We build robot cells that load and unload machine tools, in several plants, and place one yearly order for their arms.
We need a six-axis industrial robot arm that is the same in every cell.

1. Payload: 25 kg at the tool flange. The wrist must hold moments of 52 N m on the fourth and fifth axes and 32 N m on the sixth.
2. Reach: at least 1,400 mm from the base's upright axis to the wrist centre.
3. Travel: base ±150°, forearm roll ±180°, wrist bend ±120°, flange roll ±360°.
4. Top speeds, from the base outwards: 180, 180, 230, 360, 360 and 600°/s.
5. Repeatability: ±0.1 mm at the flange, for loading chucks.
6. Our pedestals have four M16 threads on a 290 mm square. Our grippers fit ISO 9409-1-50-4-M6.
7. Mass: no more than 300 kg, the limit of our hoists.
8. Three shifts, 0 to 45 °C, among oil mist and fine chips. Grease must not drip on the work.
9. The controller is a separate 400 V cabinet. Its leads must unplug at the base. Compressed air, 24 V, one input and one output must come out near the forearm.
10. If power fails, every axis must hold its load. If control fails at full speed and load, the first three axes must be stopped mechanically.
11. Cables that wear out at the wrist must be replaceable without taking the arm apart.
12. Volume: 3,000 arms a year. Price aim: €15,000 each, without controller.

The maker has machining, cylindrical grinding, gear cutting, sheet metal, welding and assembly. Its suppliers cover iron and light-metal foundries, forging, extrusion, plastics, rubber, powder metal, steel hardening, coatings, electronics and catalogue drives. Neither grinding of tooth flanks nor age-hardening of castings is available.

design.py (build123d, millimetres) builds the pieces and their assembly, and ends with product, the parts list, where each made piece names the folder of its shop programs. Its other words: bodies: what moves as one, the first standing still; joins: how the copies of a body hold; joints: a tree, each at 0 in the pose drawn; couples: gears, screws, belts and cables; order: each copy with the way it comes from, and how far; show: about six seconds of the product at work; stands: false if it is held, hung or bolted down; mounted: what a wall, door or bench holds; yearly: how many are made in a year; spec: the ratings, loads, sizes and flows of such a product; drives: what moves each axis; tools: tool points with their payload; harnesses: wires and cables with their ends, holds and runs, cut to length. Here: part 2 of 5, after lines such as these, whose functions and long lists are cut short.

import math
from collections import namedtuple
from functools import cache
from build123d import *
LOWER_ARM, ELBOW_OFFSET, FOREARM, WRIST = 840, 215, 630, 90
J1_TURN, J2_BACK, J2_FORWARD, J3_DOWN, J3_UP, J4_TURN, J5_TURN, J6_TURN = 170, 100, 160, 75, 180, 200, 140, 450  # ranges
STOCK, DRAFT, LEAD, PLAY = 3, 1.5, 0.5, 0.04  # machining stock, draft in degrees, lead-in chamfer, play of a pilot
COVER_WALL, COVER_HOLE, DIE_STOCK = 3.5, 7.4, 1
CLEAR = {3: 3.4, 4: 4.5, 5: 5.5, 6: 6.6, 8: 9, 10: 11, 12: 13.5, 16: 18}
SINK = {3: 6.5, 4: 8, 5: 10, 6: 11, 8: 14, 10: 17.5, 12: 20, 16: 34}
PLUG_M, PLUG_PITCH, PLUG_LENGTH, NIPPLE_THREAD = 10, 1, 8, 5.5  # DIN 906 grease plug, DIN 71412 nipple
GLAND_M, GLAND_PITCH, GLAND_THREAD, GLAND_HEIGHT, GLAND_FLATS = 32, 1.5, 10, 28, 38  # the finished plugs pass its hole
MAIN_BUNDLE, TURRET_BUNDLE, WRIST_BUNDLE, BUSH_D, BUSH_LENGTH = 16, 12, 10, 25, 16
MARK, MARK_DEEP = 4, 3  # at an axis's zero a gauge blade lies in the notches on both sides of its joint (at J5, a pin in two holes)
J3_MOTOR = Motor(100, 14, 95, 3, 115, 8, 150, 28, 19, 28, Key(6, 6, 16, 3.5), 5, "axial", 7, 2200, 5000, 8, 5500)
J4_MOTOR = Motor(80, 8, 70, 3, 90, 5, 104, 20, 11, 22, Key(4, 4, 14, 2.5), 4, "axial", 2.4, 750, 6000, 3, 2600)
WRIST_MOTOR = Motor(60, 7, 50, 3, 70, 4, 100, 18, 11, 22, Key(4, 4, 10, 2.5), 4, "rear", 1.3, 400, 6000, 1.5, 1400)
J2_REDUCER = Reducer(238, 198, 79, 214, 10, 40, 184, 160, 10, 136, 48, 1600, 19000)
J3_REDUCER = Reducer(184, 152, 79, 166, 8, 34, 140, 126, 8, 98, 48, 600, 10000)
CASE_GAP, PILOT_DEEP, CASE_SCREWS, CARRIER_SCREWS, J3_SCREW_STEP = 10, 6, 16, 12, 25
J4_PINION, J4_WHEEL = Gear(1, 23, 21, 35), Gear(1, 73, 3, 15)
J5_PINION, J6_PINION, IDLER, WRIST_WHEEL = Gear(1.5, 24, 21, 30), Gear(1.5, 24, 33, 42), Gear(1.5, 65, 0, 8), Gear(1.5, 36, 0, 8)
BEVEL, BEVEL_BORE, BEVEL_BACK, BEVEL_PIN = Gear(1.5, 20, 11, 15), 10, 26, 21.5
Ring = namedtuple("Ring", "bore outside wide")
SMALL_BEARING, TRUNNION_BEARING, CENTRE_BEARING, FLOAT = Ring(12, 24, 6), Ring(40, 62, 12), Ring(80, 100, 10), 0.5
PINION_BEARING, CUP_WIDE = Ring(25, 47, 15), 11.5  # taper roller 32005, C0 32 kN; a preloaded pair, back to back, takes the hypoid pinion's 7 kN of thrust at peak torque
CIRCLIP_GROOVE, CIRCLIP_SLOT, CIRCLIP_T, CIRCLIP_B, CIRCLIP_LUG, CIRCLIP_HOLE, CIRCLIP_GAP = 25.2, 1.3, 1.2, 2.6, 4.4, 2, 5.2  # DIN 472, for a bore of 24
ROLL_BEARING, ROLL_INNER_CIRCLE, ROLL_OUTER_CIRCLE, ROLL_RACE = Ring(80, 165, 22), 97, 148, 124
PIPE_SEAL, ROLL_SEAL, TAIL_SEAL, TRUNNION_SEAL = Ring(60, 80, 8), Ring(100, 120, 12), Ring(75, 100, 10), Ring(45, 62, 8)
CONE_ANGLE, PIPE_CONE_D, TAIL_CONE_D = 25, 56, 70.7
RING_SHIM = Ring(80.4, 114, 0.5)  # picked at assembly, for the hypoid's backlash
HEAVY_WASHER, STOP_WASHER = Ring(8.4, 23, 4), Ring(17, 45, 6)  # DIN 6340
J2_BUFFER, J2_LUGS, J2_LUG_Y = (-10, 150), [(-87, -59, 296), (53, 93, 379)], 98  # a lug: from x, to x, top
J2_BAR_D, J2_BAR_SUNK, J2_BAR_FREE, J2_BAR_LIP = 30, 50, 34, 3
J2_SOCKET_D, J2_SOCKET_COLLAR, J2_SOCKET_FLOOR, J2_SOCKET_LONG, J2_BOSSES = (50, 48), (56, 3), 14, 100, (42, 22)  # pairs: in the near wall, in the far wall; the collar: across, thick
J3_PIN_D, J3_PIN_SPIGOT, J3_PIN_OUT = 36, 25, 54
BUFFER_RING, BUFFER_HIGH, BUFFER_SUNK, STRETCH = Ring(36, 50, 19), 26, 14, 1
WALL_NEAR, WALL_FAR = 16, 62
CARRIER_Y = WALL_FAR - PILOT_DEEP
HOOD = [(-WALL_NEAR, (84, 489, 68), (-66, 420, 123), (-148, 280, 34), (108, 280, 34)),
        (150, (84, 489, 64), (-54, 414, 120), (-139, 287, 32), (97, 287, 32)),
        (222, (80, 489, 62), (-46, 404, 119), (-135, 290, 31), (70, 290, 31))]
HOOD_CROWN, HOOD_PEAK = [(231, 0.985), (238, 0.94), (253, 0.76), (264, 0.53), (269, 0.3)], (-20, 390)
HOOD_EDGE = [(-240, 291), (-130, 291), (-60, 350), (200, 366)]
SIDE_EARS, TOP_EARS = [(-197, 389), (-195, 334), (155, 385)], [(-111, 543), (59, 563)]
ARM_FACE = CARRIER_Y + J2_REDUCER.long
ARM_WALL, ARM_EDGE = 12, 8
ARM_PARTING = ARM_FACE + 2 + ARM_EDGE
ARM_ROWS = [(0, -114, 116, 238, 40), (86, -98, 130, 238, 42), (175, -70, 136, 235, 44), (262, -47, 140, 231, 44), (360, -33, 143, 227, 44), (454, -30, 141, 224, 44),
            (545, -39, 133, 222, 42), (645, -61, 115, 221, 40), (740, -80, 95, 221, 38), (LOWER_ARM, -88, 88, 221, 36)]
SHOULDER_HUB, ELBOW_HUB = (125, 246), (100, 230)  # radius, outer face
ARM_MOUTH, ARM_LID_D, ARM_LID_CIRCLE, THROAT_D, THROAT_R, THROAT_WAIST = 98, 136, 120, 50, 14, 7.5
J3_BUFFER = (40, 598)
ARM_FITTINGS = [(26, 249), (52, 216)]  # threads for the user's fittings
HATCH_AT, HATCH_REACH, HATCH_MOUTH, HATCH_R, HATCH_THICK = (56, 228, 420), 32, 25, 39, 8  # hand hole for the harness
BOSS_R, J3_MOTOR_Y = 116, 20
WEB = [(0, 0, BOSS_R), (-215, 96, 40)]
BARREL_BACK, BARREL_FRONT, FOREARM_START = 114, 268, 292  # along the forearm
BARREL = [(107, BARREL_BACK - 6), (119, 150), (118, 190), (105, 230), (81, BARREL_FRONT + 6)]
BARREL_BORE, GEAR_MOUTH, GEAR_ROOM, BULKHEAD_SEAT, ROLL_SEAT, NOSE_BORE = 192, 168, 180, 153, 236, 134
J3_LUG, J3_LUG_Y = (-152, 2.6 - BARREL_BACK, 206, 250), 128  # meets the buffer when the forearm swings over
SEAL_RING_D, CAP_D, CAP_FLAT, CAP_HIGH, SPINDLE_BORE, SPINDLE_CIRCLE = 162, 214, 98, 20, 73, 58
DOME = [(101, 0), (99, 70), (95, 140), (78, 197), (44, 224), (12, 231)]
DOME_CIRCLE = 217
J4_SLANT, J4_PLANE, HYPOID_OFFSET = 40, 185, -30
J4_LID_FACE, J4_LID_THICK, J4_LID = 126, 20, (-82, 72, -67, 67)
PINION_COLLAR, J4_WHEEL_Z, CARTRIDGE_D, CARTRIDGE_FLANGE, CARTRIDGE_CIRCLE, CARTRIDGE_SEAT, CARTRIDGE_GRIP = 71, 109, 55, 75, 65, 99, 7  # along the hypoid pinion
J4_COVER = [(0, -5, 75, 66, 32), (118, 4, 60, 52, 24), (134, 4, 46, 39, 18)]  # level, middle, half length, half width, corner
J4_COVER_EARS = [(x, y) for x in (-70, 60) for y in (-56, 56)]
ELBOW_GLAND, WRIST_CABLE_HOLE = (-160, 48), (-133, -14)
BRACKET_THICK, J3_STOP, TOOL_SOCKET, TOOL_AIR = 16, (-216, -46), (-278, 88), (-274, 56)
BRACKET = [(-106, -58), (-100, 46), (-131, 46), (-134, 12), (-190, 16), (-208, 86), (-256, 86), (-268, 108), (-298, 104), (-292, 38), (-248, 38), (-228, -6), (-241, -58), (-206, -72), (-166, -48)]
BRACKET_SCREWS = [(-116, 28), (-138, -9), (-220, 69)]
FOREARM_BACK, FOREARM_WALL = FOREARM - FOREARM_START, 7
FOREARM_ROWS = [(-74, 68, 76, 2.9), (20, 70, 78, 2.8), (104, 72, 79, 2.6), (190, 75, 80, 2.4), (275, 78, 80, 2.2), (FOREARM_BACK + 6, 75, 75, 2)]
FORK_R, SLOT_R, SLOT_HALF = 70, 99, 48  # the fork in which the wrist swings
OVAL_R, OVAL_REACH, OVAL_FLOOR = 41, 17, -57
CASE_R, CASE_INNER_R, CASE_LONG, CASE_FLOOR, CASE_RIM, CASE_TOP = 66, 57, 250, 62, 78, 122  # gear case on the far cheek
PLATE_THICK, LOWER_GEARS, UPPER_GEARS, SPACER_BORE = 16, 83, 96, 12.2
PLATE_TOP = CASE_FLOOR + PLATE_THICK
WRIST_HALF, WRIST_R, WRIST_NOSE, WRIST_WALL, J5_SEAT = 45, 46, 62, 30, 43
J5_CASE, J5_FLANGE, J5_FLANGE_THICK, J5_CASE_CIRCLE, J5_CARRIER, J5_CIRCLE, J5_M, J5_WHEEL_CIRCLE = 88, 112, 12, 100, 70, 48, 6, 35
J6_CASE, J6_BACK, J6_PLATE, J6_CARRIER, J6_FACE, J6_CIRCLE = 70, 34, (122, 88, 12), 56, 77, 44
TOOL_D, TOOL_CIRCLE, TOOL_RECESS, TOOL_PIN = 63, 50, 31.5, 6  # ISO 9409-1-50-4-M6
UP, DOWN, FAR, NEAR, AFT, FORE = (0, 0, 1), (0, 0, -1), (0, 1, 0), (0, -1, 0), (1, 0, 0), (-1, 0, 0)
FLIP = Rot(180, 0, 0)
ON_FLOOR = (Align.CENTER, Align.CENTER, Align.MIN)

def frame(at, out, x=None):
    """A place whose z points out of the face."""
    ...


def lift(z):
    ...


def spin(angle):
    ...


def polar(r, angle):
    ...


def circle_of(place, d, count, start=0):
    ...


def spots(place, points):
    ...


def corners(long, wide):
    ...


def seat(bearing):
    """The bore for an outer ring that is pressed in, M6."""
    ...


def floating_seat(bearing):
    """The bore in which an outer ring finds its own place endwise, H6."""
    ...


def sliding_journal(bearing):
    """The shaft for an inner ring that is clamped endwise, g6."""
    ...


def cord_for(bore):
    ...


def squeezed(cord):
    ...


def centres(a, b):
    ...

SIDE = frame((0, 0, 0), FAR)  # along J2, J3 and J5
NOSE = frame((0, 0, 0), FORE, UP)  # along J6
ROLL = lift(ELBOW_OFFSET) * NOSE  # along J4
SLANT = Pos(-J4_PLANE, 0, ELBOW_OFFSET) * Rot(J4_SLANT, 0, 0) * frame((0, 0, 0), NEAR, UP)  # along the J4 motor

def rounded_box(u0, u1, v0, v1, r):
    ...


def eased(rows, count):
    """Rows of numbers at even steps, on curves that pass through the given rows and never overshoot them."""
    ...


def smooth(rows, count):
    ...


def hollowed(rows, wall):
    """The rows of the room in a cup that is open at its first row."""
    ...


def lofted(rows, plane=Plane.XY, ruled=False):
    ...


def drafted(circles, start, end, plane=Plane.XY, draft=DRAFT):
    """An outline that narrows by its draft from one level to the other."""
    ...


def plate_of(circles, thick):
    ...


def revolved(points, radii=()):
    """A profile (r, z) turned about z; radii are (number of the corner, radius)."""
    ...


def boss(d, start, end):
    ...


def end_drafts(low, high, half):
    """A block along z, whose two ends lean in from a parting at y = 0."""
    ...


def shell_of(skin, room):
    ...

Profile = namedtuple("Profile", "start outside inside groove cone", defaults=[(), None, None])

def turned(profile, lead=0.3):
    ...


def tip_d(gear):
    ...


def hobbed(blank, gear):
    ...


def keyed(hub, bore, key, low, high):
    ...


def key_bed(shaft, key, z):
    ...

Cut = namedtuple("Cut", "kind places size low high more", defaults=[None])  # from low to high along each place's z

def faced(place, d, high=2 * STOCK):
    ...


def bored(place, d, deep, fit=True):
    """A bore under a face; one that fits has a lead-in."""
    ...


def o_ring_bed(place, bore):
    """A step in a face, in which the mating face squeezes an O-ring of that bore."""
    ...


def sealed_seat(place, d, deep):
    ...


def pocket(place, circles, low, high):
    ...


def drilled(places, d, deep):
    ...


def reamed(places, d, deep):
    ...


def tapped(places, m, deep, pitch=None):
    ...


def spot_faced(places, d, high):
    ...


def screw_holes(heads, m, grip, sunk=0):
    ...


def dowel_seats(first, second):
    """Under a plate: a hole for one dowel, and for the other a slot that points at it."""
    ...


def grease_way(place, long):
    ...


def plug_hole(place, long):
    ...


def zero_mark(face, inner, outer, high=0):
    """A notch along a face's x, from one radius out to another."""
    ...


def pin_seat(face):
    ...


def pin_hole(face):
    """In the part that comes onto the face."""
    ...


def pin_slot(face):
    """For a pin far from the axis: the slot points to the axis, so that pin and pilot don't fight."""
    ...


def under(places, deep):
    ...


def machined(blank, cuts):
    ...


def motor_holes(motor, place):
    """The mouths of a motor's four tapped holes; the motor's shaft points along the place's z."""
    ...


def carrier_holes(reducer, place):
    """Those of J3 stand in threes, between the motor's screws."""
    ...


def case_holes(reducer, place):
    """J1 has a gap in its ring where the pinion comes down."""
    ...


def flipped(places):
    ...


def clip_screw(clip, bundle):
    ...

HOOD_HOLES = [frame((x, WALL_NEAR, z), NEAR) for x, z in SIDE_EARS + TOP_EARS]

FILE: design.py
@cache
def shoulder_cover_forms():
    """The cover's skin, and the room in it."""
    u0, v0 = HOOD_PEAK
    crown = [(level, *((u0 + (u - u0) * f, v0 + (v - v0) * f, r * f) for u, v, r in HOOD[-1][1:])) for level, f in HOOD_CROWN]
    rows = smooth(HOOD + crown, 30)
    with BuildPart() as gap:  # air for the motors
        for level, rise in ((-WALL_NEAR - 2, 0), (280, 6)):
            with BuildSketch(Plane.XZ.offset(level)):
                Polygon((-240, 200), (200, 200), *((u, v + rise) for u, v in HOOD_EDGE[::-1]), align=None)
        loft(ruled=True)
    ears = [drafted([(u, v, 8), (u + 0.11 * (u0 - u), v + 0.11 * (v0 - v), 12)], -WALL_NEAR, COVER_WALL - WALL_NEAR, Plane.XZ) for u, v in SIDE_EARS + TOP_EARS]
    with BuildPart() as skin:
        add([lofted(rows, Plane.XZ), *ears])
        add(gap.part, mode=Mode.SUBTRACT)
        with Locations(*HOOD_HOLES):
            Cylinder(COVER_HOLE / 2, COVER_WALL, align=ON_FLOOR, mode=Mode.SUBTRACT)
    return skin.part, lofted(hollowed(rows, COVER_WALL), Plane.XZ)


def make_shoulder_cover():
    return shell_of(*shoulder_cover_forms())


# ================================================================ lower arm
ARM_ENDS = [(SIDE, J2_REDUCER, *SHOULDER_HUB), (lift(LOWER_ARM) * SIDE, J3_REDUCER, *ELBOW_HUB)]
J2_BUFFER_AT, J3_BUFFER_AT = (frame((x, ARM_FACE, z), NEAR) for x, z in (J2_BUFFER, J3_BUFFER))
ARM_LIDS = [axis * lift(face) for axis, _, _, face in ARM_ENDS]
LID_HOLES = circle_of(lift(0), ARM_LID_CIRCLE, 6)
# Grease leaves through each hub's floor, and along a rib to a plug in its rim
OUTLET_Y, OUTLET_LONG = ARM_FACE + 16, 50
ARM_OUTLETS = [frame((r - 1, OUTLET_Y, z), AFT) for r, z in ((SHOULDER_HUB[0], -21), (ELBOW_HUB[0], LOWER_ARM + 16))]
OUTLET_MOUTHS = [frame((at.position.X - OUTLET_LONG + 4, ARM_FACE + PILOT_DEEP, at.position.Z), NEAR) for at in ARM_OUTLETS]
FITTING_HOLES = [frame((x, ARM_FACE + 3, z), NEAR) for x, z in ARM_FITTINGS]
HATCH, HATCH_HOLES, HATCH_CLIP = frame(HATCH_AT, FAR), corners(50, 102), FLIP * Pos(7, 0) * spin(160)


def hatch_outline(r):
    return [(0, -HATCH_REACH, r), (0, HATCH_REACH, r)]


def hub_cuts(axis, reducer, r, face):
    inner, outer = axis * lift(ARM_FACE), axis * lift(face)
    return (faced(inner * FLIP, 2 * r + 6, STOCK) + bored(inner * FLIP, reducer.pilot, PILOT_DEEP + squeezed(cord_for(reducer.pilot))) + tapped(flipped(case_holes(reducer, inner)), reducer.case_m, 2 * reducer.case_m + 3)
            + faced(outer, 2 * r - 20, STOCK) + tapped([outer * at for at in LID_HOLES], 5, 11))


LOWER_ARM_CUTS = (hub_cuts(*ARM_ENDS[0]) + hub_cuts(*ARM_ENDS[1]) + drilled(OUTLET_MOUTHS, 8, 11) + spot_faced(FITTING_HOLES, 14, 2) + tapped(FITTING_HOLES, 5, 10)
                  + zero_mark(frame((0, ARM_FACE, 0), NEAR, FORE), J2_REDUCER.case / 2, SHOULDER_HUB[0]) + zero_mark(frame((0, ARM_FACE, LOWER_ARM), NEAR), J3_REDUCER.case / 2, ELBOW_HUB[0])
                  + pocket(HATCH, hatch_outline(HATCH_R + 3), 0, STOCK) + tapped(spots(HATCH, HATCH_HOLES), 5, 10)
                  + faced(J3_BUFFER_AT, 62, STOCK) + bored(J3_BUFFER_AT, BUFFER_RING.bore + PLAY, BUFFER_SUNK) + tapped(under([J3_BUFFER_AT], BUFFER_SUNK), 12, 27)
                  + faced(J2_BUFFER_AT, 76, STOCK) + bored(J2_BUFFER_AT, J2_SOCKET_COLLAR[0] + 1, J2_SOCKET_COLLAR[1], False) + bored(J2_BUFFER_AT * lift(-J2_SOCKET_COLLAR[1]), J2_SOCKET_D[0], J2_BOSSES[0])
                  + [Cut("fit", [J2_BUFFER_AT * lift(J2_BOSSES[1] - J2_SOCKET_LONG + 1)], J2_SOCKET_D[1], -J2_BOSSES[1] - 5, 0)])
ARM_JIG_CUTS = tapped(ARM_OUTLETS, PLUG_M, PLUG_LENGTH + 4, PLUG_PITCH) + drilled(ARM_OUTLETS, 8, OUTLET_LONG)


def arm_beam(wall):
    rows = []
    for z, front, rear, side, r in eased(ARM_ROWS, 22):
        edge = ARM_PARTING + wall
        rows.append((z, (rear - r - 3, side - r, r - wall), (front + r + 3, side - r, r - wall), (front + ARM_EDGE + wall, edge, ARM_EDGE), (rear - ARM_EDGE - wall, edge, ARM_EDGE)))
    return lofted(rows)


@cache
def lower_arm_forms():
    """The casting's skin, and the room that its core leaves."""
    with BuildPart() as skin:
        add(arm_beam(0))
        for axis, _, r, face in ARM_ENDS:
            add(axis * revolved([(0, ARM_FACE - STOCK), (r - 1, ARM_FACE - STOCK), (r, ARM_PARTING), (r - 3, face + STOCK), (0, face + STOCK)], [(3, r - 74)]))
        add([J2_BUFFER_AT * boss(68, -6, STOCK - 0.5), J3_BUFFER_AT * boss(54, -6, STOCK)])
        add(drafted(hatch_outline(HATCH_R + 1), -10, STOCK, Plane(HATCH)))
    with BuildPart() as room:
        add(arm_beam(ARM_WALL))
        for axis, reducer, r, face in ARM_ENDS:
            inside, floor = reducer.pilot / 2 - 6, ARM_FACE + 18
            add(axis * revolved([(0, floor - 6), (inside + 4, floor - 6), (inside + 2, face - 16), (ARM_MOUTH / 2, face - 16), (ARM_MOUTH / 2 - 1, face + 40), (0, face + 40)], [(2, 16), (3, 6)]))
            add(axis * revolved([(0, ARM_FACE), (r + 12, ARM_FACE), (r - 3, floor + 14), (inside + 6, floor + 14), (inside - 8, floor), (0, floor)], [(3, 10)]), mode=Mode.SUBTRACT)  # bolt ring, with no edge for the harness to chafe on
        add(J3_BUFFER_AT * revolved([(0, -8), (36, -8), (18, -36), (0, -36)], [(2, 14)]), mode=Mode.SUBTRACT)
        for foot, top in ((-8, -J2_BOSSES[0]), (5 - J2_SOCKET_LONG, J2_BOSSES[1] - J2_SOCKET_LONG)):
            add(J2_BUFFER_AT * revolved([(0, foot), (46, foot), (37, top), (0, top)]), mode=Mode.SUBTRACT)
        cored = J2_SOCKET_D[0] / 2 - STOCK
        add(J2_BUFFER_AT * revolved([(0, 15), (cored - 0.5, 15), (cored, ARM_FACE - ARM_PARTING), (cored - 1, -J2_SOCKET_LONG), (cored - 1.6, -J2_SOCKET_LONG - 25), (0, -J2_SOCKET_LONG - 25)]))
        for place in ARM_OUTLETS:
            add(place * boss(24, -12, -OUTLET_LONG - 10), mode=Mode.SUBTRACT)
        for place in FITTING_HOLES:
            add(place * boss(20, -6, -20), mode=Mode.SUBTRACT)
        add(drafted(hatch_outline(HATCH_MOUTH + 0.5), -20, 30, Plane(HATCH)))
    return skin.part, room.part


def make_lower_arm():
    return machined(shell_of(*lower_arm_forms()), LOWER_ARM_CUTS + ARM_JIG_CUTS)


BUFFER_GRIP = 13
BUFFER_POST = Profile(-BUFFER_SUNK, [(BUFFER_RING.bore, BUFFER_RING.wide), (BUFFER_RING.bore + 4, BUFFER_HIGH)], [(CLEAR[12], BUFFER_GRIP), (SINK[12], BUFFER_HIGH)])


def make_buffer_post():
    return turned(BUFFER_POST)


J2_STOP_SOCKET = Profile(-J2_SOCKET_LONG, [(J2_SOCKET_D[1] + 0.05, -J2_BOSSES[0]), (J2_SOCKET_D[0] + 0.05, -J2_SOCKET_COLLAR[1]), (J2_SOCKET_COLLAR[0], 0)],
                         [(J2_BAR_D + 2, -J2_BAR_SUNK - J2_SOCKET_FLOOR), (CLEAR[10], -J2_BAR_SUNK), (J2_BAR_D, 0)])
J2_RING_Z = J2_BAR_FREE + J2_BAR_LIP  # the ring snaps over the outer lip
J2_STOP_BAR = Profile(-J2_BAR_SUNK, [(J2_BAR_D - 2 * PLAY, J2_BAR_FREE), (BUFFER_RING.bore + 4, J2_RING_Z), (BUFFER_RING.bore, J2_RING_Z + BUFFER_RING.wide),
                                     (BUFFER_RING.bore + 2, J2_RING_Z + BUFFER_RING.wide + J2_BAR_LIP)])
J2_STOP_BAR_CUTS = tapped([lift(-J2_BAR_SUNK) * FLIP], 10, 20)


def make_j2_stop_socket():
    return turned(J2_STOP_SOCKET, 2 * LEAD)


def make_j2_stop_bar():
    return machined(turned(J2_STOP_BAR), J2_STOP_BAR_CUTS)


def make_buffer_ring():
    """A length of polyurethane tube, as it is before it is stretched over its post."""
    return turned(Profile(0, [(BUFFER_RING.outside, BUFFER_RING.wide)], [(BUFFER_RING.bore - STRETCH, BUFFER_RING.wide)]), 0)


ARM_HATCH_CUTS = tapped([clip_screw(HATCH_CLIP, MAIN_BUNDLE)], 6, HATCH_THICK + 2) + screw_holes(spots(FLIP, HATCH_HOLES), 5, HATCH_THICK + 1)


def make_arm_hatch():
    return machined(plate_of(hatch_outline(HATCH_R), HATCH_THICK), ARM_HATCH_CUTS)


def arm_lid_forms():
    """The lid's rolled throat is round to both sides of its waist; it guides the harness, and lets it turn."""
    rim, throat, wall, hollow = ARM_LID_D / 2, THROAT_D / 2, COVER_WALL, THROAT_R - COVER_WALL
    roll, lean = throat + THROAT_R, 0.1
    with BuildPart() as skin:
        with BuildSketch(Plane.XZ):
            with BuildLine():
                CenterArc((roll, THROAT_WAIST), THROAT_R, 0, 180)
                Polyline((throat, THROAT_WAIST), (0, THROAT_WAIST), (0, 0), (rim, 0), (rim - lean, wall), (roll + THROAT_R + lean, wall), (roll + THROAT_R, THROAT_WAIST))
            make_face()
        revolve(axis=Axis.Z)
    with BuildPart() as room:
        with BuildSketch(Plane.XZ):
            with BuildLine():
                CenterArc((roll, THROAT_WAIST), hollow, 0, 180)
                Polyline((roll - hollow, THROAT_WAIST), (roll - hollow - lean, 0), (roll + hollow + lean, 0), (roll + hollow, THROAT_WAIST))
            make_face()
            with BuildLine():
                flare = CenterArc((roll, THROAT_WAIST), THROAT_R, 180, math.degrees(math.asin(THROAT_WAIST / THROAT_R)))
                Polyline(flare @ 1, (0, 0), (0, THROAT_WAIST), flare @ 0)
            make_face()
        revolve(axis=Axis.Z)
        with Locations(*LID_HOLES):
            add(boss(COVER_HOLE, 0, wall + 1))
    return skin.part, room.part


def make_arm_lid():
    return shell_of(*arm_lid_forms())


# ================================================================ elbow
J3_MOTOR_AT = SIDE * lift(J3_MOTOR_Y) * spin(90)
# The J3 carrier's twelve screws, of class 12.9, are drawn to 28 kN. Heavy washers spread that to 80 MPa on the casting, and the joint grips 3170 N m
J3_GRIP = 23
J3_CARRIER_HEADS = flipped(carrier_holes(J3_REDUCER, SIDE * lift(CARRIER_Y - J3_GRIP)))
J3_DRIVE_PIN = spin(45) * Pos(J3_REDUCER.circle / 2, 0) * FLIP
J4_MOTOR_U = HYPOID_OFFSET + centres(J4_PINION, J4_WHEEL)
J4_MOTOR_ON_LID = Pos(J4_MOTOR_U, 0, J4_LID_THICK) * FLIP * spin(90)
J4_LID_AT, HYPOID = SLANT * lift(J4_LID_FACE), SLANT * Pos(HYPOID_OFFSET, 0)
J4_LID_HOLES, J4_LID_DOWELS = [(-52, -43), (-52, 43), (30, -49), (30, 49)], [(-26, -49), (6, 49)]
J4_CHAMBER, CARTRIDGE_HOLES = [(HYPOID_OFFSET, 0, tip_d(J4_WHEEL) / 2 + 1.5), (J4_MOTOR_U, 0, 22)], circle_of(lift(CARTRIDGE_SEAT), CARTRIDGE_CIRCLE, 4, 45)
DOME_HOLES = circle_of(lift(0), DOME_CIRCLE, 4, 20)
DOME_AT = frame((0, J3_MOTOR_Y, 0), NEAR)
BACK_FACE, FRONT_FACE = ROLL * lift(BARREL_BACK) * FLIP, ROLL * lift(BARREL_FRONT)
CAP_HOLES, SEAL_RING_HOLES = circle_of(lift(0), 203, 4, 45), circle_of(lift(0), 148, 5, 18)
ROLL_HOLES, ROLL_FLOOR, ROLL_SUNK = circle_of(lift(0), ROLL_OUTER_CIRCLE, 10), ROLL * lift(ROLL_SEAT) * FLIP, 15  # the lead-in of this seat is cast
BULKHEAD_FACE, BULKHEAD_HOLES = ROLL * lift(BULKHEAD_SEAT) * FLIP, [Pos(*polar(90.5, a)) for a in range(-150, 121, 54)]  # none over the pinion's bore
ELBOW_GLAND_AT = frame((ELBOW_GLAND[0], WALL_FAR, ELBOW_GLAND[1]), FAR)
ELBOW_BUSH = frame((*WRIST_CABLE_HOLE, 104), DOWN)
BARREL_FITTING = frame((-232, -99, 232), NEAR)
J3_INLET, J4_INLET, J4_OUTLET = frame((13.5, 43, 5 - BOSS_R), DOWN), SLANT * frame((114, 10, 0), AFT), Pos(-61, 0, J4_LID_THICK)
BRACKET_HOLES = [frame((x, WALL_FAR, z), FAR) for x, z in BRACKET_SCREWS]
ELBOW_HOUSING_CUTS = (faced(SIDE * lift(WALL_FAR), 2 * BOSS_R + 6, STOCK) + pocket(SIDE * lift(WALL_FAR), rounded_box(-310, -40, -92, 125, 42), 0, STOCK)
                      + bored(SIDE * lift(WALL_FAR), J3_REDUCER.carrier, PILOT_DEEP) + o_ring_bed(SIDE * lift(CARRIER_Y), J3_REDUCER.recess + 2) + bored(SIDE * lift(CARRIER_Y), J3_MOTOR.pilot, CARRIER_Y - J3_MOTOR_Y + 4)
                      + tapped([ELBOW_GLAND_AT], GLAND_M, 20, GLAND_PITCH) + tapped(BRACKET_HOLES, 10, 22) + zero_mark(SIDE * lift(WALL_FAR), J3_REDUCER.case / 2, BOSS_R)
                      + faced(DOME_AT, 2 * BOSS_R + 6, STOCK) + o_ring_bed(DOME_AT, J3_MOTOR.pilot) + faced(ELBOW_GLAND_AT * lift(-16) * FLIP, 52, 30) + pin_slot(SIDE * lift(CARRIER_Y) * J3_DRIVE_PIN)
                      + spot_faced(J3_CARRIER_HEADS, HEAVY_WASHER.outside + 1, CARRIER_Y - J3_GRIP - J3_MOTOR_Y) + screw_holes(J3_CARRIER_HEADS, J3_REDUCER.m, J3_GRIP)
                      + tapped(motor_holes(J3_MOTOR, J3_MOTOR_AT), J3_MOTOR.m, 19) + tapped([DOME_AT * at for at in DOME_HOLES], 5, 11) + spot_faced([BARREL_FITTING], 16, 10) + tapped([BARREL_FITTING], 6, 9)
                      + pocket(BACK_FACE, rounded_box(-CAP_FLAT - 0.5, 125, -J3_LUG_Y - 4, J3_LUG_Y + 4, 32), 0, BARREL_BACK) + bored(BACK_FACE, BARREL_BORE, BULKHEAD_SEAT - BARREL_BACK, False)
                      + sealed_seat(BULKHEAD_FACE, GEAR_MOUTH, 19) + tapped([BULKHEAD_FACE * at for at in BULKHEAD_HOLES], 5, 13)
                      + [Cut("fit", [ROLL_FLOOR], ROLL_BEARING.outside + 2 * PLAY, 0, ROLL_SUNK)] + tapped([BACK_FACE * at for at in CAP_HOLES], 5, 11)
                      + faced(FRONT_FACE, 180) + sealed_seat(FRONT_FACE, NOSE_BORE, BARREL_FRONT - ROLL_SEAT + 1) + tapped([FRONT_FACE * at for at in SEAL_RING_HOLES], 5, 12)
                      + spot_faced([ELBOW_BUSH], BUSH_D + 10, 28) + drilled([ELBOW_BUSH], BUSH_D, 24) + plug_hole(J3_INLET, 70)
                      + pocket(J4_LID_AT, rounded_box(-100, 100, -85, 85, 42), 0, STOCK) + pocket(J4_LID_AT, J4_CHAMBER, J4_WHEEL_Z - J4_LID_FACE, 0) + drilled([SLANT * Pos(J4_MOTOR_U + 6, 0, J4_WHEEL_Z)], 10, 26)
                      + bored(HYPOID * lift(J4_WHEEL_Z), CARTRIDGE_FLANGE + 1, J4_WHEEL_Z - CARTRIDGE_SEAT, False) + bored(HYPOID * lift(CARTRIDGE_SEAT), CARTRIDGE_D, 38) + tapped([HYPOID * at for at in CARTRIDGE_HOLES], 5, 11)
                      + tapped(spots(J4_LID_AT, J4_LID_HOLES), 6, 15) + reamed(spots(J4_LID_AT, J4_LID_DOWELS), 5, 8) + plug_hole(J4_INLET, 30))
ELBOW_JIG_CUTS = tapped([ROLL_FLOOR * at for at in ROLL_HOLES], 5, 15)


@cache
def elbow_housing_forms():
    """The casting's skin, and the room that its core leaves."""
    with BuildPart() as barrel:
        with BuildSketch(Plane.XZ):
            with BuildLine():
                Spline(*BARREL)
                Polyline(BARREL[-1], (0, BARREL[-1][1]), (0, BARREL[0][1]), BARREL[0])
            make_face()
        revolve(axis=Axis.Z)
        add(end_drafts(BARREL_BACK - 5, BARREL_FRONT + 4, 130), mode=Mode.INTERSECT)
    with BuildPart() as gearbox:
        add(drafted(rounded_box(-J4_PLANE - 61, -J4_PLANE + 61, 76, 290, 16), -J3_MOTOR_Y, 160, Plane.XZ, 1.1))
        split(bisect_by=Plane(J4_LID_AT * lift(STOCK)), keep=Keep.BOTTOM)
        split(bisect_by=Plane(SLANT * frame((66, 0, 0), AFT)), keep=Keep.BOTTOM)
    with BuildPart() as skin:
        add(ROLL * spin(180) * barrel.part)
        add(drafted(WEB, STOCK - J3_MOTOR_Y, -WALL_FAR - STOCK, Plane.XZ))
        add([gearbox.part, drafted(rounded_box(*J3_LUG, 6), -BARREL_BORE / 2, -J3_LUG_Y, Plane.XZ)])
        add(SIDE * boss(J3_MOTOR.pilot - 6, 70, 10), mode=Mode.SUBTRACT)
    step, wide, narrow = ROLL_SEAT - ROLL_SUNK, BARREL_BORE / 2 - STOCK, NOSE_BORE / 2 - STOCK
    mouth, ledge = GEAR_MOUTH / 2 - STOCK, BULKHEAD_SEAT - STOCK
    room = revolved([(0, BARREL_BACK - 40), (wide, BARREL_BACK - 40), (wide, ledge), (mouth, ledge), (mouth, ledge + 18), (GEAR_ROOM / 2, ledge + 24), (GEAR_ROOM / 2, step),
                     (mouth + STOCK, step), (mouth, step + 5), (narrow, step + 5), (narrow, BARREL_FRONT + 40), (0, BARREL_FRONT + 40)], [(6, 2)])
    return skin.part, ROLL * room


def make_elbow_housing():
    return machined(shell_of(*elbow_housing_forms()), ELBOW_HOUSING_CUTS + ELBOW_JIG_CUTS)


def dome_body(points):
    with BuildPart() as dome:
        with BuildSketch(Plane.XZ):
            with BuildLine():
                Spline(*points)
                Polyline(points[-1], (0, points[-1][1]), (0, points[0][1]), points[0])
            make_face()
        revolve(axis=Axis.Z)
    return dome.part


def cable_notch(wide, high, reach):
    """An opening from the rim of a cover, on its -x side."""
    with BuildPart() as notch:
        with BuildSketch(Plane.YZ.offset(-reach)) as section:
            Trapezoid(wide, high, 85, align=(Align.CENTER, Align.MIN))
            fillet(section.vertices().group_by(Axis.Y)[-1], 8)
        extrude(amount=-70)
    return notch.part


@cache
def elbow_dome_forms():
    outer, inner = [tuple(row) for row in eased(DOME, 16)], []
    for k, (r, z) in enumerate(outer):
        way = (Vector(outer[min(k + 1, len(outer) - 1)]) - Vector(outer[max(k - 1, 0)])).normalized()
        inner.append((r - COVER_WALL * way.Y, z + COVER_WALL * way.X - (k == 0)))
    with BuildPart() as skin:
        add([dome_body(outer), boss(2 * BOSS_R, 0, COVER_WALL)])
        with Locations(*DOME_HOLES):
            Cylinder(COVER_HOLE / 2, COVER_WALL, align=ON_FLOOR, mode=Mode.SUBTRACT)
    return skin.part, dome_body(inner) + spin(-12) * cable_notch(56, 70, 70)


def make_elbow_dome():
    return shell_of(*elbow_dome_forms())


BRACKET_AT = frame((0, WALL_FAR + BRACKET_THICK, 0), NEAR)
ELBOW_BRACKET_CUTS = [cut for at, m, pitch in ((TOOL_SOCKET, 16, 1.5), (TOOL_AIR, 12, 1)) for cut in tapped([Pos(*at, BRACKET_THICK)], m, BRACKET_THICK + 4, pitch)]
ELBOW_BRACKET_CUTS += screw_holes(spots(lift(BRACKET_THICK), BRACKET_SCREWS), 10, BRACKET_THICK + 3)

def make_elbow_bracket():
    with BuildPart() as bracket:
        with BuildSketch() as blank:
            Polygon(*BRACKET, align=None)
            fillet(blank.vertices(), 8)
            with Locations(J3_STOP):
                Circle(J3_PIN_SPIGOT / 2, mode=Mode.SUBTRACT)
        extrude(amount=BRACKET_THICK)
    return machined(bracket.part, ELBOW_BRACKET_CUTS)


J3_STOP_PIN = Profile(1 - BRACKET_THICK, [(J3_PIN_SPIGOT - 0.25, 0), (J3_PIN_D, J3_PIN_OUT)])
J3_STOP_PIN_CUTS = tapped([lift(J3_STOP_PIN.start) * FLIP], 16, 32)


def make_j3_stop_pin():
    return machined(turned(J3_STOP_PIN), J3_STOP_PIN_CUTS)


SPINDLE_END = FOREARM_START + 4 - ROLL_SEAT
SPINDLE_PILOT, SPINDLE_STEP = ROLL_SEAL.bore - 4 - PLAY, SPINDLE_END - 5
J4_SPINDLE = Profile(-8, [(ROLL_BEARING.bore - 0.02, 0), (114, 16), (ROLL_SEAL.bore, SPINDLE_STEP), (SPINDLE_PILOT, SPINDLE_END)], [(SPINDLE_BORE, SPINDLE_END - 9), (42, SPINDLE_END)],
                     cone=(SPINDLE_PILOT, SPINDLE_STEP))
RING_GEAR_HOLES = circle_of(FLIP, ROLL_INNER_CIRCLE, 10)
FOREARM_HEADS, FOREARM_PIN = circle_of(lift(SPINDLE_END - 9) * FLIP, SPINDLE_CIRCLE, 8), Pos(42, 0)
J4_SPINDLE_CUTS = tapped(RING_GEAR_HOLES, 5, 11) + drilled(circle_of(lift(SPINDLE_END), SPINDLE_CIRCLE, 8), CLEAR[6], 10) + pin_hole(lift(SPINDLE_END) * FOREARM_PIN * FLIP)


def make_j4_spindle():
    return machined(turned(J4_SPINDLE), J4_SPINDLE_CUTS)


# The tube is pressed in with sealant. It carries the spindle's bore back through the bulkhead's seal, dry and open, so that the forearm's screws are reached with only the rear cap off
TUBE_BORE, TUBE_END = 69, BULKHEAD_SEAT - 6 - ROLL_SEAT
TAIL_TUBE = Profile(TUBE_END, [(TAIL_SEAL.bore, J4_SPINDLE.start), (SPINDLE_BORE + 0.08, 10)], [(TUBE_BORE, 10)], cone=(TAIL_CONE_D, TUBE_END))


def make_tail_tube():
    return turned(TAIL_TUBE)


def make_ring_gear_shim():
    with BuildPart() as shim:
        with BuildSketch():
            Circle(RING_SHIM.outside / 2)
            Circle(RING_SHIM.bore / 2, mode=Mode.SUBTRACT)
            with PolarLocations(ROLL_INNER_CIRCLE / 2, len(RING_GEAR_HOLES)):
                Circle(3, mode=Mode.SUBTRACT)
        extrude(amount=RING_SHIM.wide)
    return shim.part


SEAL_RING_LONG, J4_MARK = FOREARM_START - 2 - BARREL_FRONT, 69
SEAL_RING = Profile(-5, [(NOSE_BORE - 2 * PLAY, 0), (SEAL_RING_D, SEAL_RING_LONG)], [(ROLL_SEAL.outside, ROLL_SEAL.wide), (ROLL_SEAL.bore + 3, SEAL_RING_LONG)])
SEAL_RING_HEADS = under(SEAL_RING_HOLES, -15)
SEAL_RING_CUTS = screw_holes(SEAL_RING_HEADS, 5, 15, 7) + zero_mark(lift(SEAL_RING_LONG), J4_MARK, SEAL_RING_D / 2)


def make_seal_ring():
    return machined(turned(SEAL_RING), SEAL_RING_CUTS)


def rear_cap_forms():
    r, bowl, wall = CAP_D / 2, BARREL_BORE / 2, COVER_WALL
    with BuildPart() as skin:
        add(revolved([(0, 0), (r, 0), (r - 0.3, wall), (bowl, wall), (bowl - 1, CAP_HIGH - 5), (20, CAP_HIGH), (0, CAP_HIGH)], [(4, 10), (5, 200)]))
        split(bisect_by=Plane(origin=(-CAP_FLAT, 0, 0), z_dir=(1, 0, -0.05)))
    with BuildPart() as room:
        add(revolved([(0, 0), (bowl + 0.5 - wall, 0), (bowl - 0.2 - wall, CAP_HIGH - 5 - wall), (20, CAP_HIGH - wall), (0, CAP_HIGH - wall)], [(2, 10 - wall), (3, 200)]))
        with Locations(*CAP_HOLES):
            add(boss(COVER_HOLE, 0, wall + 1))
    return skin.part, room.part


def make_rear_cap():
    return shell_of(*rear_cap_forms())


# The rear wall of the J4 grease chamber
BULKHEAD_THICK, BULKHEAD_HUB = 5, 8
BULKHEAD = Profile(-BULKHEAD_HUB, [(TAIL_SEAL.outside + 14, -3.5), (GEAR_MOUTH - 2 * PLAY, 0), (BARREL_BORE - 1, BULKHEAD_THICK)], [(TAIL_SEAL.outside, TAIL_SEAL.wide - BULKHEAD_HUB), (TAIL_SEAL.bore + 4, BULKHEAD_THICK)])
BULKHEAD_HEADS, BULKHEAD_CLIP = under(BULKHEAD_HOLES, -BULKHEAD_THICK), spin(39) * Pos(78, 0, BULKHEAD_THICK) * spin(180)
BULKHEAD_CUTS = screw_holes(BULKHEAD_HEADS, 5, BULKHEAD_THICK) + tapped([clip_screw(BULKHEAD_CLIP, WRIST_BUNDLE)], 6, 11)


def make_j4_bulkhead():
    return machined(turned(BULKHEAD), BULKHEAD_CUTS)


# The pinion's bearings go on from its tail. The wheel's screw clamps their cones on a spacer, which is picked by length for 0.02 of preload
CUP_SEATS = PINION_COLLAR + PINION_BEARING.wide, J4_WHEEL_Z - PINION_BEARING.wide
CARTRIDGE_TOP, CUP_BORE = CARTRIDGE_SEAT + CARTRIDGE_GRIP, PINION_BEARING.outside - 0.03  # P6
CARTRIDGE = Profile(PINION_COLLAR + 2, [(CARTRIDGE_D - 0.02, CARTRIDGE_SEAT), (CARTRIDGE_FLANGE, CARTRIDGE_TOP)], [(CUP_BORE, CUP_SEATS[0]), (41, CUP_SEATS[1]), (CUP_BORE, CARTRIDGE_TOP)])
CARTRIDGE_HEADS = under(CARTRIDGE_HOLES, -CARTRIDGE_GRIP)
CARTRIDGE_CUTS = screw_holes(CARTRIDGE_HEADS, 5, CARTRIDGE_GRIP)
PRELOAD_SPACER = Profile(CUP_SEATS[0], [(31, CUP_SEATS[1])], [(PINION_BEARING.bore + 0.2, CUP_SEATS[1])])


def make_pinion_cartridge():
    return machined(turned(CARTRIDGE), CARTRIDGE_CUTS)


def make_preload_spacer():
    return turned(PRELOAD_SPACER)


J4_LID_GRIP = J4_LID_THICK - 7
J4_LID_HEADS = spots(lift(J4_LID_GRIP), J4_LID_HOLES)
J4_GEAR_LID_CUTS = (bored(Pos(HYPOID_OFFSET, 0) * FLIP, 36, 7, False) + bored(Pos(HYPOID_OFFSET, 0, 7) * FLIP, 18, 8, False)
                    + dowel_seats(*J4_LID_DOWELS)
                    + sealed_seat(J4_MOTOR_ON_LID * FLIP, J4_MOTOR.pilot, 3.5) + bored(J4_MOTOR_ON_LID * lift(3.5) * FLIP, 34, J4_LID_THICK - 3, False) + tapped(motor_holes(J4_MOTOR, J4_MOTOR_ON_LID), J4_MOTOR.m, 10)
                    + screw_holes(J4_LID_HEADS, 6, J4_LID_GRIP, 7) + tapped(spots(lift(J4_LID_THICK), J4_COVER_EARS), 5, 10) + grease_way(J4_OUTLET, J4_LID_THICK + 1))
J4_LID_OUTLINE = rounded_box(*J4_LID, 20)


def make_j4_gear_lid():
    return machined(plate_of(J4_LID_OUTLINE, J4_LID_THICK), J4_GEAR_LID_CUTS)


def faceted(wall):
    rows = []
    for k, (level, middle, u, v, corner) in enumerate(J4_COVER):
        u, v = u - 6, v - 6
        points = [(u, v - corner), (u - corner, v), (corner - u, v), (-u, v - corner), (-u, corner - v), (corner - u, -v), (u - corner, -v), (u, corner - v)]
        rows.append((level - wall * (0.3, 0.45, 1)[k], *((middle + a, b, 6 - wall * (1, 0.95, 0.45)[k]) for a, b in points)))
    return lofted(rows, ruled=True)


@cache
def j4_motor_cover_forms():
    ears = [drafted([(u, v, 8), (0.75 * u, 0.7 * v, 12)], 0, COVER_WALL) for u, v in J4_COVER_EARS]
    with BuildPart() as skin:
        add([faceted(0), *ears])
        with Locations(*J4_COVER_EARS):
            Cylinder(COVER_HOLE / 2, COVER_WALL, align=ON_FLOOR, mode=Mode.SUBTRACT)
    return skin.part, faceted(3) + cable_notch(48, 56, 50)


def make_j4_motor_cover():
    return shell_of(*j4_motor_cover_forms())


J4_WHEEL_BORE, J4_WHEEL_HUB, J4_WHEEL_LONG, J4_WHEEL_KEY = 18, 31, 18, J3_MOTOR.key
J4_WHEEL_BLANK = Profile(0, [(J4_WHEEL_HUB, J4_WHEEL.low), (tip_d(J4_WHEEL), J4_WHEEL.high), (J4_WHEEL_HUB, J4_WHEEL_LONG)], [(J4_WHEEL_BORE, J4_WHEEL_LONG)])


def make_j4_wheel():
    return keyed(hobbed(turned(J4_WHEEL_BLANK), J4_WHEEL), J4_WHEEL_BORE, J4_WHEEL_KEY, 0, J4_WHEEL_LONG)


# ================================================================ forearm
FRONT_IDLER_X = centres(WRIST_WHEEL, IDLER)
REAR_IDLER_X = FRONT_IDLER_X + centres(IDLER, IDLER)
J5_MOTOR_X, J6_MOTOR_X = FRONT_IDLER_X + centres(IDLER, J5_PINION), REAR_IDLER_X + centres(IDLER, J6_PINION)
PLATE_AT, COVER_AT, TRUNNION_AT = SIDE * lift(CASE_FLOOR), SIDE * lift(CASE_RIM), frame((0, OVAL_FLOOR, 0), NEAR)
J5_MOTOR_ON_PLATE, J6_MOTOR_ON_PLATE = Pos(J5_MOTOR_X, 0), Pos(J6_MOTOR_X, 0) * spin(180)
MOTOR_WINDOW = [(24, 24, 8), (16, 41, 8), (-16, 41, 8), (-24, 24, 8), (-24, -24, 8), (24, -24, 8)]  # a motor passes with its plugs on
PLATE_HOLES, PLATE_DOWELS = [(x, way * v) for x, v in ((98, 46), (191, 46), (283, 31)) for way in (-1, 1)], [(76, -34), (240, 44)]
CASE_SCREW_R = (CASE_R + CASE_INNER_R) / 2
COVER_HOLES = [*(polar(CASE_SCREW_R, a) for a in (135, 225)), *((x, way * CASE_SCREW_R) for x in (40, CASE_LONG / 2, CASE_LONG - 40) for way in (-1, 1)), *((CASE_LONG + u, v) for u, v in (polar(CASE_SCREW_R, a) for a in (-45, 45)))]
TRUNNION_HOLES, J5_CASE_HOLES = circle_of(lift(0), 72, 4, 45), circle_of(lift(0), J5_CASE_CIRCLE, 8, 22.5)
FOREARM_FACE = frame((FOREARM_BACK, 0, 0), AFT, UP)
FOREARM_BUSH = FOREARM_FACE * lift(-4)
J5_MARK = -46, 42


def stadium(r):
    return [(0, 0, r), (CASE_LONG, 0, r)]


FOREARM_CUTS = (pocket(COVER_AT, stadium(CASE_R + 4), 0, STOCK + 1) + pocket(PLATE_AT, stadium(CASE_INNER_R), 0, CASE_RIM - CASE_FLOOR)
                + sealed_seat(PLATE_AT, J5_CASE, CASE_FLOOR - SLOT_HALF + 1) + pocket(PLATE_AT * J5_MOTOR_ON_PLATE, MOTOR_WINDOW, -22, 0) + pocket(PLATE_AT * J6_MOTOR_ON_PLATE, MOTOR_WINDOW, -22, 0)
                + tapped([PLATE_AT * at for at in J5_CASE_HOLES] + spots(PLATE_AT, PLATE_HOLES), 5, 10) + reamed(spots(PLATE_AT, PLATE_DOWELS), 5, 8) + tapped(spots(COVER_AT, COVER_HOLES), 4, 10)
                + pocket(TRUNNION_AT, [(0, -OVAL_REACH, OVAL_R), (0, OVAL_REACH, OVAL_R)], 0, 24) + bored(TRUNNION_AT, TRUNNION_BEARING.outside + 1, 10) + tapped([TRUNNION_AT * at for at in TRUNNION_HOLES], 4, 11)
                + spot_faced([TRUNNION_AT * Pos(*J5_MARK, 6)], 6, 10) + reamed([TRUNNION_AT * Pos(*J5_MARK, 6)], MARK, 16)
                + faced(FOREARM_FACE, 160) + bored(FOREARM_FACE, ROLL_SEAL.bore - 4, 4) + tapped(circle_of(FOREARM_BUSH, SPINDLE_CIRCLE, 8), 6, 13) + drilled([FOREARM_BUSH], BUSH_D, 20) + pin_seat(FOREARM_BUSH * FOREARM_PIN)
                + zero_mark(FOREARM_FACE, J4_MARK, SEAL_RING_D / 2))


def oval(x, high, wide, fullness):
    """A section across the forearm; both halves lean in from the parting at y = 0."""
    points = []
    for k in range(13):
        c, s = polar(1, 15 * k)
        reach = (abs(c) ** fullness + abs(s) ** fullness) ** (-1 / fullness)
        points.append((wide * s * reach, high * c * reach * (1 - 0.03 * s * reach)))
    return Face(Wire([Edge.make_spline([Vector(x, way * y, way * z) for y, z in points], parameters=list(range(13))) for way in (1, -1)]))


def tool_sweeps(play):
    """Where a tool as wide as the flange lies at the two ends of J5's range"""
    return [Rot(0, way * J5_TURN - 90, 0) * Solid.make_cylinder(TOOL_D / 2 + play, 185) for way in (-1, 1)]


def wrist_slot():
    with BuildPart() as slot:
        add(SIDE * revolved([(0, -SLOT_HALF), (SLOT_R - 1.5, -SLOT_HALF), (SLOT_R, 0), (SLOT_R - 1.5, SLOT_HALF), (0, SLOT_HALF)], [(1, 4), (3, 4)]))
        add(tool_sweeps(3))
    return slot.part


@cache
def forearm_forms():
    """The casting's skin, and the motors' room."""
    rows = eased(FOREARM_ROWS, 12)
    with BuildPart() as skin:
        loft([oval(*row) for row in rows])
        add(lofted([(y, (0, 0, FORK_R - less), (300, 0, 160 - less)) for y, less in ((-90, 2), (0, 0), (90, 2))], Plane(SIDE), ruled=True), mode=Mode.INTERSECT)
        add(Rot(0, 90, 0) * end_drafts(-FORK_R - 10, FOREARM_BACK + 4, 100), mode=Mode.INTERSECT)
        add(drafted(stadium(CASE_R + 1.5), 8, CASE_RIM + STOCK, Plane(SIDE), 1.1))
        add(drafted(stadium(CASE_INNER_R - STOCK), CASE_RIM + 8, CASE_FLOOR + STOCK, Plane(SIDE), 3), mode=Mode.SUBTRACT)
    with BuildPart() as room:
        loft([oval(x, high - FOREARM_WALL, wide - FOREARM_WALL, n) for x, high, wide, n in rows])
        with Locations((SLOT_R + 6, CASE_FLOOR - 13)):
            Box(FOREARM_BACK - SLOT_R - 29, 200, 200, align=(Align.MIN, Align.MAX, Align.CENTER), mode=Mode.INTERSECT)
        add(tool_sweeps(3 + FOREARM_WALL), mode=Mode.SUBTRACT)
        for x in (J5_MOTOR_X, J6_MOTOR_X):
            add(drafted(rounded_box(x - 28, x + 28, -28, 28, 10), 30, CASE_RIM + 30, Plane(SIDE)))
    return skin.part, room.part


@cache
def forearm_casting():
    return shell_of(shell_of(*forearm_forms()), wrist_slot())


def make_forearm():
    return machined(forearm_casting(), FOREARM_CUTS)


STUD_SPIGOT, STUD_WASHER = 10, Ring(5.3, 15, 5)
STUDS = [Pos(x, 0, PLATE_THICK) for x in (FRONT_IDLER_X, REAR_IDLER_X)]
# The plate parts the grease from the motors' dry room. It laps both windows by 5 or more all round, and all its threads are blind.
MOTOR_PLATE_OUTLINE = [(CASE_LONG, 0, CASE_INNER_R - 2), (70, 45, 10), (70, -45, 10)]
PLATE_GRIP = PLATE_THICK - 4
PLATE_HEADS = spots(lift(PLATE_GRIP), PLATE_HOLES)
MOTOR_PLATE_CUTS = (sealed_seat(J5_MOTOR_ON_PLATE * FLIP, WRIST_MOTOR.pilot, 3.5) + sealed_seat(J6_MOTOR_ON_PLATE * FLIP, WRIST_MOTOR.pilot, 3.5)
                    + [cut for at in under(flipped([J5_MOTOR_ON_PLATE, J6_MOTOR_ON_PLATE]), 3.5) for cut in bored(at, tip_d(J5_PINION) + 1, PLATE_THICK - 3, False)]
                    + dowel_seats(*PLATE_DOWELS)
                    + tapped(motor_holes(WRIST_MOTOR, J5_MOTOR_ON_PLATE) + motor_holes(WRIST_MOTOR, J6_MOTOR_ON_PLATE), WRIST_MOTOR.m, 10.5)
                    + bored(STUDS[0], STUD_SPIGOT, 3) + bored(STUDS[1], STUD_SPIGOT, 3) + tapped(under(STUDS, 3), 5, 8.5) + screw_holes(PLATE_HEADS, 5, PLATE_GRIP, 4))


def make_motor_plate():
    return machined(plate_of(MOTOR_PLATE_OUTLINE, PLATE_THICK), MOTOR_PLATE_CUTS)


IDLER_LIP, IDLER_LONG = 1, 10.5  # its bearing lies amid the teeth, between a lip and a circlip
IDLER_GROOVE = IDLER_LIP + SMALL_BEARING.wide
IDLER_BLANK = Profile(0, [(tip_d(IDLER), IDLER.high), (32, IDLER_LONG)], [(21, IDLER_LIP), (seat(SMALL_BEARING), IDLER_LONG)], (CIRCLIP_GROOVE, IDLER_GROOVE, IDLER_GROOVE + CIRCLIP_SLOT))


def make_idler():
    return hobbed(turned(IDLER_BLANK), IDLER)


LOWER_TOP = LOWER_GEARS + IDLER.high
STUD_TOP, WHEEL_BEARING_Z, WALL_BEARING_TOP = UPPER_GEARS + IDLER_GROOVE - PLATE_TOP, LOWER_TOP - SMALL_BEARING.wide, WRIST_WALL + SMALL_BEARING.wide
FRONT_STUD, REAR_STUD = (Profile(-2.5, [(STUD_SPIGOT - 0.02, 0), (15, shoulder - PLATE_TOP), (sliding_journal(SMALL_BEARING), STUD_TOP - 0.5)], [(CLEAR[5], STUD_TOP - 0.5)])
                         for shoulder in (LOWER_TOP - IDLER_GROOVE, UPPER_GEARS + IDLER_LIP))
# The end screws of studs and cross shaft clamp the inner rings through these, so that the balls carry no preload.
STUD_SPACER, WHEEL_SPACER, BEARING_SPACER = (Profile(0, [(15.5, long)], [(SPACER_BORE, long)])
                                             for long in (UPPER_GEARS - LOWER_TOP + 2 * IDLER_LIP, UPPER_GEARS - LOWER_TOP, WHEEL_BEARING_Z - WALL_BEARING_TOP))


def make_front_stud():
    return turned(FRONT_STUD)


def make_rear_stud():
    return turned(REAR_STUD)


def make_stud_spacer():
    return turned(STUD_SPACER)


def make_wheel_spacer():
    return turned(WHEEL_SPACER)


def make_bearing_spacer():
    return turned(BEARING_SPACER)


# The cross shaft is located by its bearing in the wrist housing; the other one floats in this wheel
J5_WHEEL_BLANK = Profile(0, [(tip_d(WRIST_WHEEL), WRIST_WHEEL.high)], [(floating_seat(SMALL_BEARING), WRIST_WHEEL.high)])
J5_WHEEL_HEADS = circle_of(lift(4.5), J5_WHEEL_CIRCLE, 4)
J5_WHEEL_CUTS = screw_holes(J5_WHEEL_HEADS, 3, 4.5, 3.5)


def make_j5_wheel():
    return machined(hobbed(turned(J5_WHEEL_BLANK), WRIST_WHEEL), J5_WHEEL_CUTS)


J6_WHEEL_LONG = 13
J6_WHEEL_BLANK = Profile(0, [(tip_d(WRIST_WHEEL), WRIST_WHEEL.high), (24, J6_WHEEL_LONG)], [(SMALL_BEARING.bore, J6_WHEEL_LONG)])


def make_j6_wheel():
    return keyed(hobbed(turned(J6_WHEEL_BLANK), WRIST_WHEEL), SMALL_BEARING.bore, WRIST_MOTOR.key, 0, J6_WHEEL_LONG)


SHAFT_END = UPPER_GEARS + J6_WHEEL_LONG - 0.5
CROSS_SHAFT = Profile(BEVEL.low + 1, [(BEVEL_BORE - 0.02, BEVEL_BACK), (15, WRIST_WALL), (sliding_journal(SMALL_BEARING), SHAFT_END)])
SHAFT_KEY, SHAFT_PIN = key_bed(SMALL_BEARING.bore, WRIST_MOTOR.key, UPPER_GEARS + 6), frame((BEVEL_BORE / 2, 0, BEVEL_PIN), AFT, UP)
CROSS_SHAFT_CUTS = pocket(SHAFT_KEY, [(-3, 0, 2), (3, 0, 2)], 0, 3) + drilled([SHAFT_PIN], 3, BEVEL_BORE + 1) + tapped([lift(SHAFT_END)], 4, 13)


def make_cross_shaft():
    return machined(turned(CROSS_SHAFT), CROSS_SHAFT_CUTS)


COVER_HIGH = CASE_TOP - CASE_RIM
COVER_HEADS = spots(lift(4), COVER_HOLES)
COVER_PLUGS = spots(lift(COVER_HIGH + 2), [(-20, 0), (CASE_LONG + 20, 0)])  # grease goes in at one end of the gears, and out at the other
GEAR_COVER_CUTS = (pocket(FLIP, stadium(CASE_R + 4), 0, STOCK) + [cut for at in COVER_PLUGS for cut in faced(at, 44, STOCK)]
                   + screw_holes(COVER_HEADS, 4, 4, 5) + tapped(COVER_PLUGS, PLUG_M, 10, PLUG_PITCH))


@cache
def gear_cover_forms():
    plug_boss = boss(34, -4, DIE_STOCK)
    with BuildPart() as room:
        add(drafted(stadium(CASE_INNER_R - 4), -DIE_STOCK, COVER_HIGH - 4))
        fillet(room.edges().group_by(Axis.Z)[-1], 12)
    with BuildPart() as cover:
        add(drafted(stadium(CASE_INNER_R), 0, COVER_HIGH))
        fillet(cover.edges().group_by(Axis.Z)[-1], 16)
        add(drafted(stadium(CASE_R + 0.5), -DIE_STOCK, 5))
        with Locations(*COVER_PLUGS):
            add(plug_boss)
    return cover.part, room.part


def make_gear_cover():
    return machined(shell_of(*gear_cover_forms()), GEAR_COVER_CUTS)


# ================================================================ wrist
J5_CARRIER_HOLES = circle_of(lift(0), J5_CIRCLE, 8, 22.5)
J6_CASE_HOLES = [*corners(88, 52), (-50, 0), (50, 0)]
J5_PIN, J6_PIN = Pos(-27, 0, J5_SEAT) * FLIP, Pos(-20, 0, J6_FACE)
WRIST_NEAR, WRIST_FAR, WRIST_FRONT = SIDE * lift(-WRIST_HALF) * FLIP, SIDE * lift(WRIST_HALF), NOSE * lift(WRIST_NOSE)
WRIST_SIDE = rounded_box(-90, 70, -85, 85, 42)
# The mitre gears have a grease chamber of their own. Its inlet is in the housing's back, reached with J5 at 90 degrees, and its outlet in the trunnion.
# A lip seal closes it on the near side; the open bearing lies behind the seal, and floats on the trunnion
MITRE_ROOM, MITRE_INLET, BEARING_SUNK = 59, frame((WRIST_R - 2, 10, 0), AFT), TRUNNION_SEAL.wide + 1
WRIST_HOUSING_CUTS = (pocket(WRIST_FAR, WRIST_SIDE, 0, STOCK) + bored(WRIST_FAR, J5_CARRIER, WRIST_HALF - J5_SEAT) + drilled([SIDE * lift(J5_SEAT) * at for at in J5_CARRIER_HOLES], CLEAR[J5_M], 17) + pin_hole(SIDE * J5_PIN)
                      + pocket(WRIST_NEAR, WRIST_SIDE, 0, STOCK) + bored(WRIST_NEAR, MITRE_ROOM, WRIST_HALF + WRIST_WALL, False) + bored(WRIST_NEAR, seat(TRUNNION_BEARING), BEARING_SUNK + TRUNNION_BEARING.wide) + reamed([WRIST_NEAR * Pos(*J5_MARK)], MARK, 6)
                      + drilled([SIDE * lift(WRIST_WALL) * FLIP], 19, 14) + bored(SIDE * lift(WRIST_WALL) * FLIP, seat(SMALL_BEARING), SMALL_BEARING.wide)
                      + pocket(WRIST_FRONT, rounded_box(-85, 85, -70, 70, 42), 0, 2 * STOCK) + sealed_seat(WRIST_FRONT, J6_CASE, WRIST_NOSE - J6_BACK + 0.5) + bored(NOSE * lift(J6_BACK), 38, 14, False)
                      + tapped(spots(WRIST_FRONT, J6_CASE_HOLES), 5, 12) + plug_hole(MITRE_INLET, 17))


@cache
def wrist_housing_forms():
    cheek = [(0, 0, WRIST_R), (4 - WRIST_NOSE, 56, 8), (4 - WRIST_NOSE, -56, 8)]
    with BuildPart() as housing:
        add([drafted(cheek, 0, way * (WRIST_HALF + STOCK), Plane(SIDE)) for way in (-1, 1)])
    with BuildPart() as room:
        add(SIDE * revolved([(0, -WRIST_HALF - 25), (25, -WRIST_HALF - 25), (26.5, 0), (25.5, WRIST_WALL - STOCK), (0, WRIST_WALL - STOCK)], [(3, 3)]))
        add(NOSE * revolved([(0, 0), (16, 0), (16, J6_BACK + STOCK), (J6_CASE / 2 - STOCK, J6_BACK + STOCK), (J6_CASE / 2 - STOCK, WRIST_NOSE + 34), (0, WRIST_NOSE + 34)], [(3, 3)]))
    return housing.part, room.part


def make_wrist_housing():
    return machined(shell_of(*wrist_housing_forms()), WRIST_HOUSING_CUTS)


# The J5 carrier's eight screws, of class 12.9, are drawn to 13 kN. This ring spreads that to 71 MPa on the casting, and the joint grips 370 N m
PRESSURE_RING_THICK, PRESSURE_RING_BORE = 4, 21  # it laps the outer ring of the cross shaft's bearing, and keeps that in its seat
PRESSURE_RING = Profile(0, [(MITRE_ROOM - 1, PRESSURE_RING_THICK)], [(PRESSURE_RING_BORE, PRESSURE_RING_THICK)])
J5_CARRIER_HEADS = under(J5_CARRIER_HOLES, -PRESSURE_RING_THICK)
PRESSURE_RING_CUTS = screw_holes(J5_CARRIER_HEADS, J5_M, PRESSURE_RING_THICK)


def make_pressure_ring():
    return machined(turned(PRESSURE_RING), PRESSURE_RING_CUTS)


TRUNNION_BEARING_Z, TRUNNION_LEAD = OVAL_FLOOR + WRIST_HALF - BEARING_SUNK, 0.8
TRUNNION = Profile(TRUNNION_BEARING_Z - TRUNNION_BEARING.wide - TRUNNION_LEAD,
                   [(sliding_journal(TRUNNION_BEARING), TRUNNION_BEARING_Z + FLOAT), (TRUNNION_SEAL.bore, -8), (TRUNNION_BEARING.outside + 1 - PLAY, 0), (81, 4)], [(28, -6), (8, 4)])
TRUNNION_HEADS, MITRE_OUTLET = under(TRUNNION_HOLES, -4), lift(4)  # the outlet's thread also takes a puller
TRUNNION_CUTS = screw_holes(TRUNNION_HEADS, 4, 4) + tapped([MITRE_OUTLET], PLUG_M, PLUG_LENGTH + 4, PLUG_PITCH)


def make_trunnion():
    return machined(turned(TRUNNION, TRUNNION_LEAD), TRUNNION_CUTS)


TOOL_FACE = WRIST - J6_FACE
TOOL_FITS = TOOL_D - 0.02, TOOL_RECESS + 0.01  # ground to the middle of h8 and H7; these, the pin holes and the threads are masked in the nickel bath
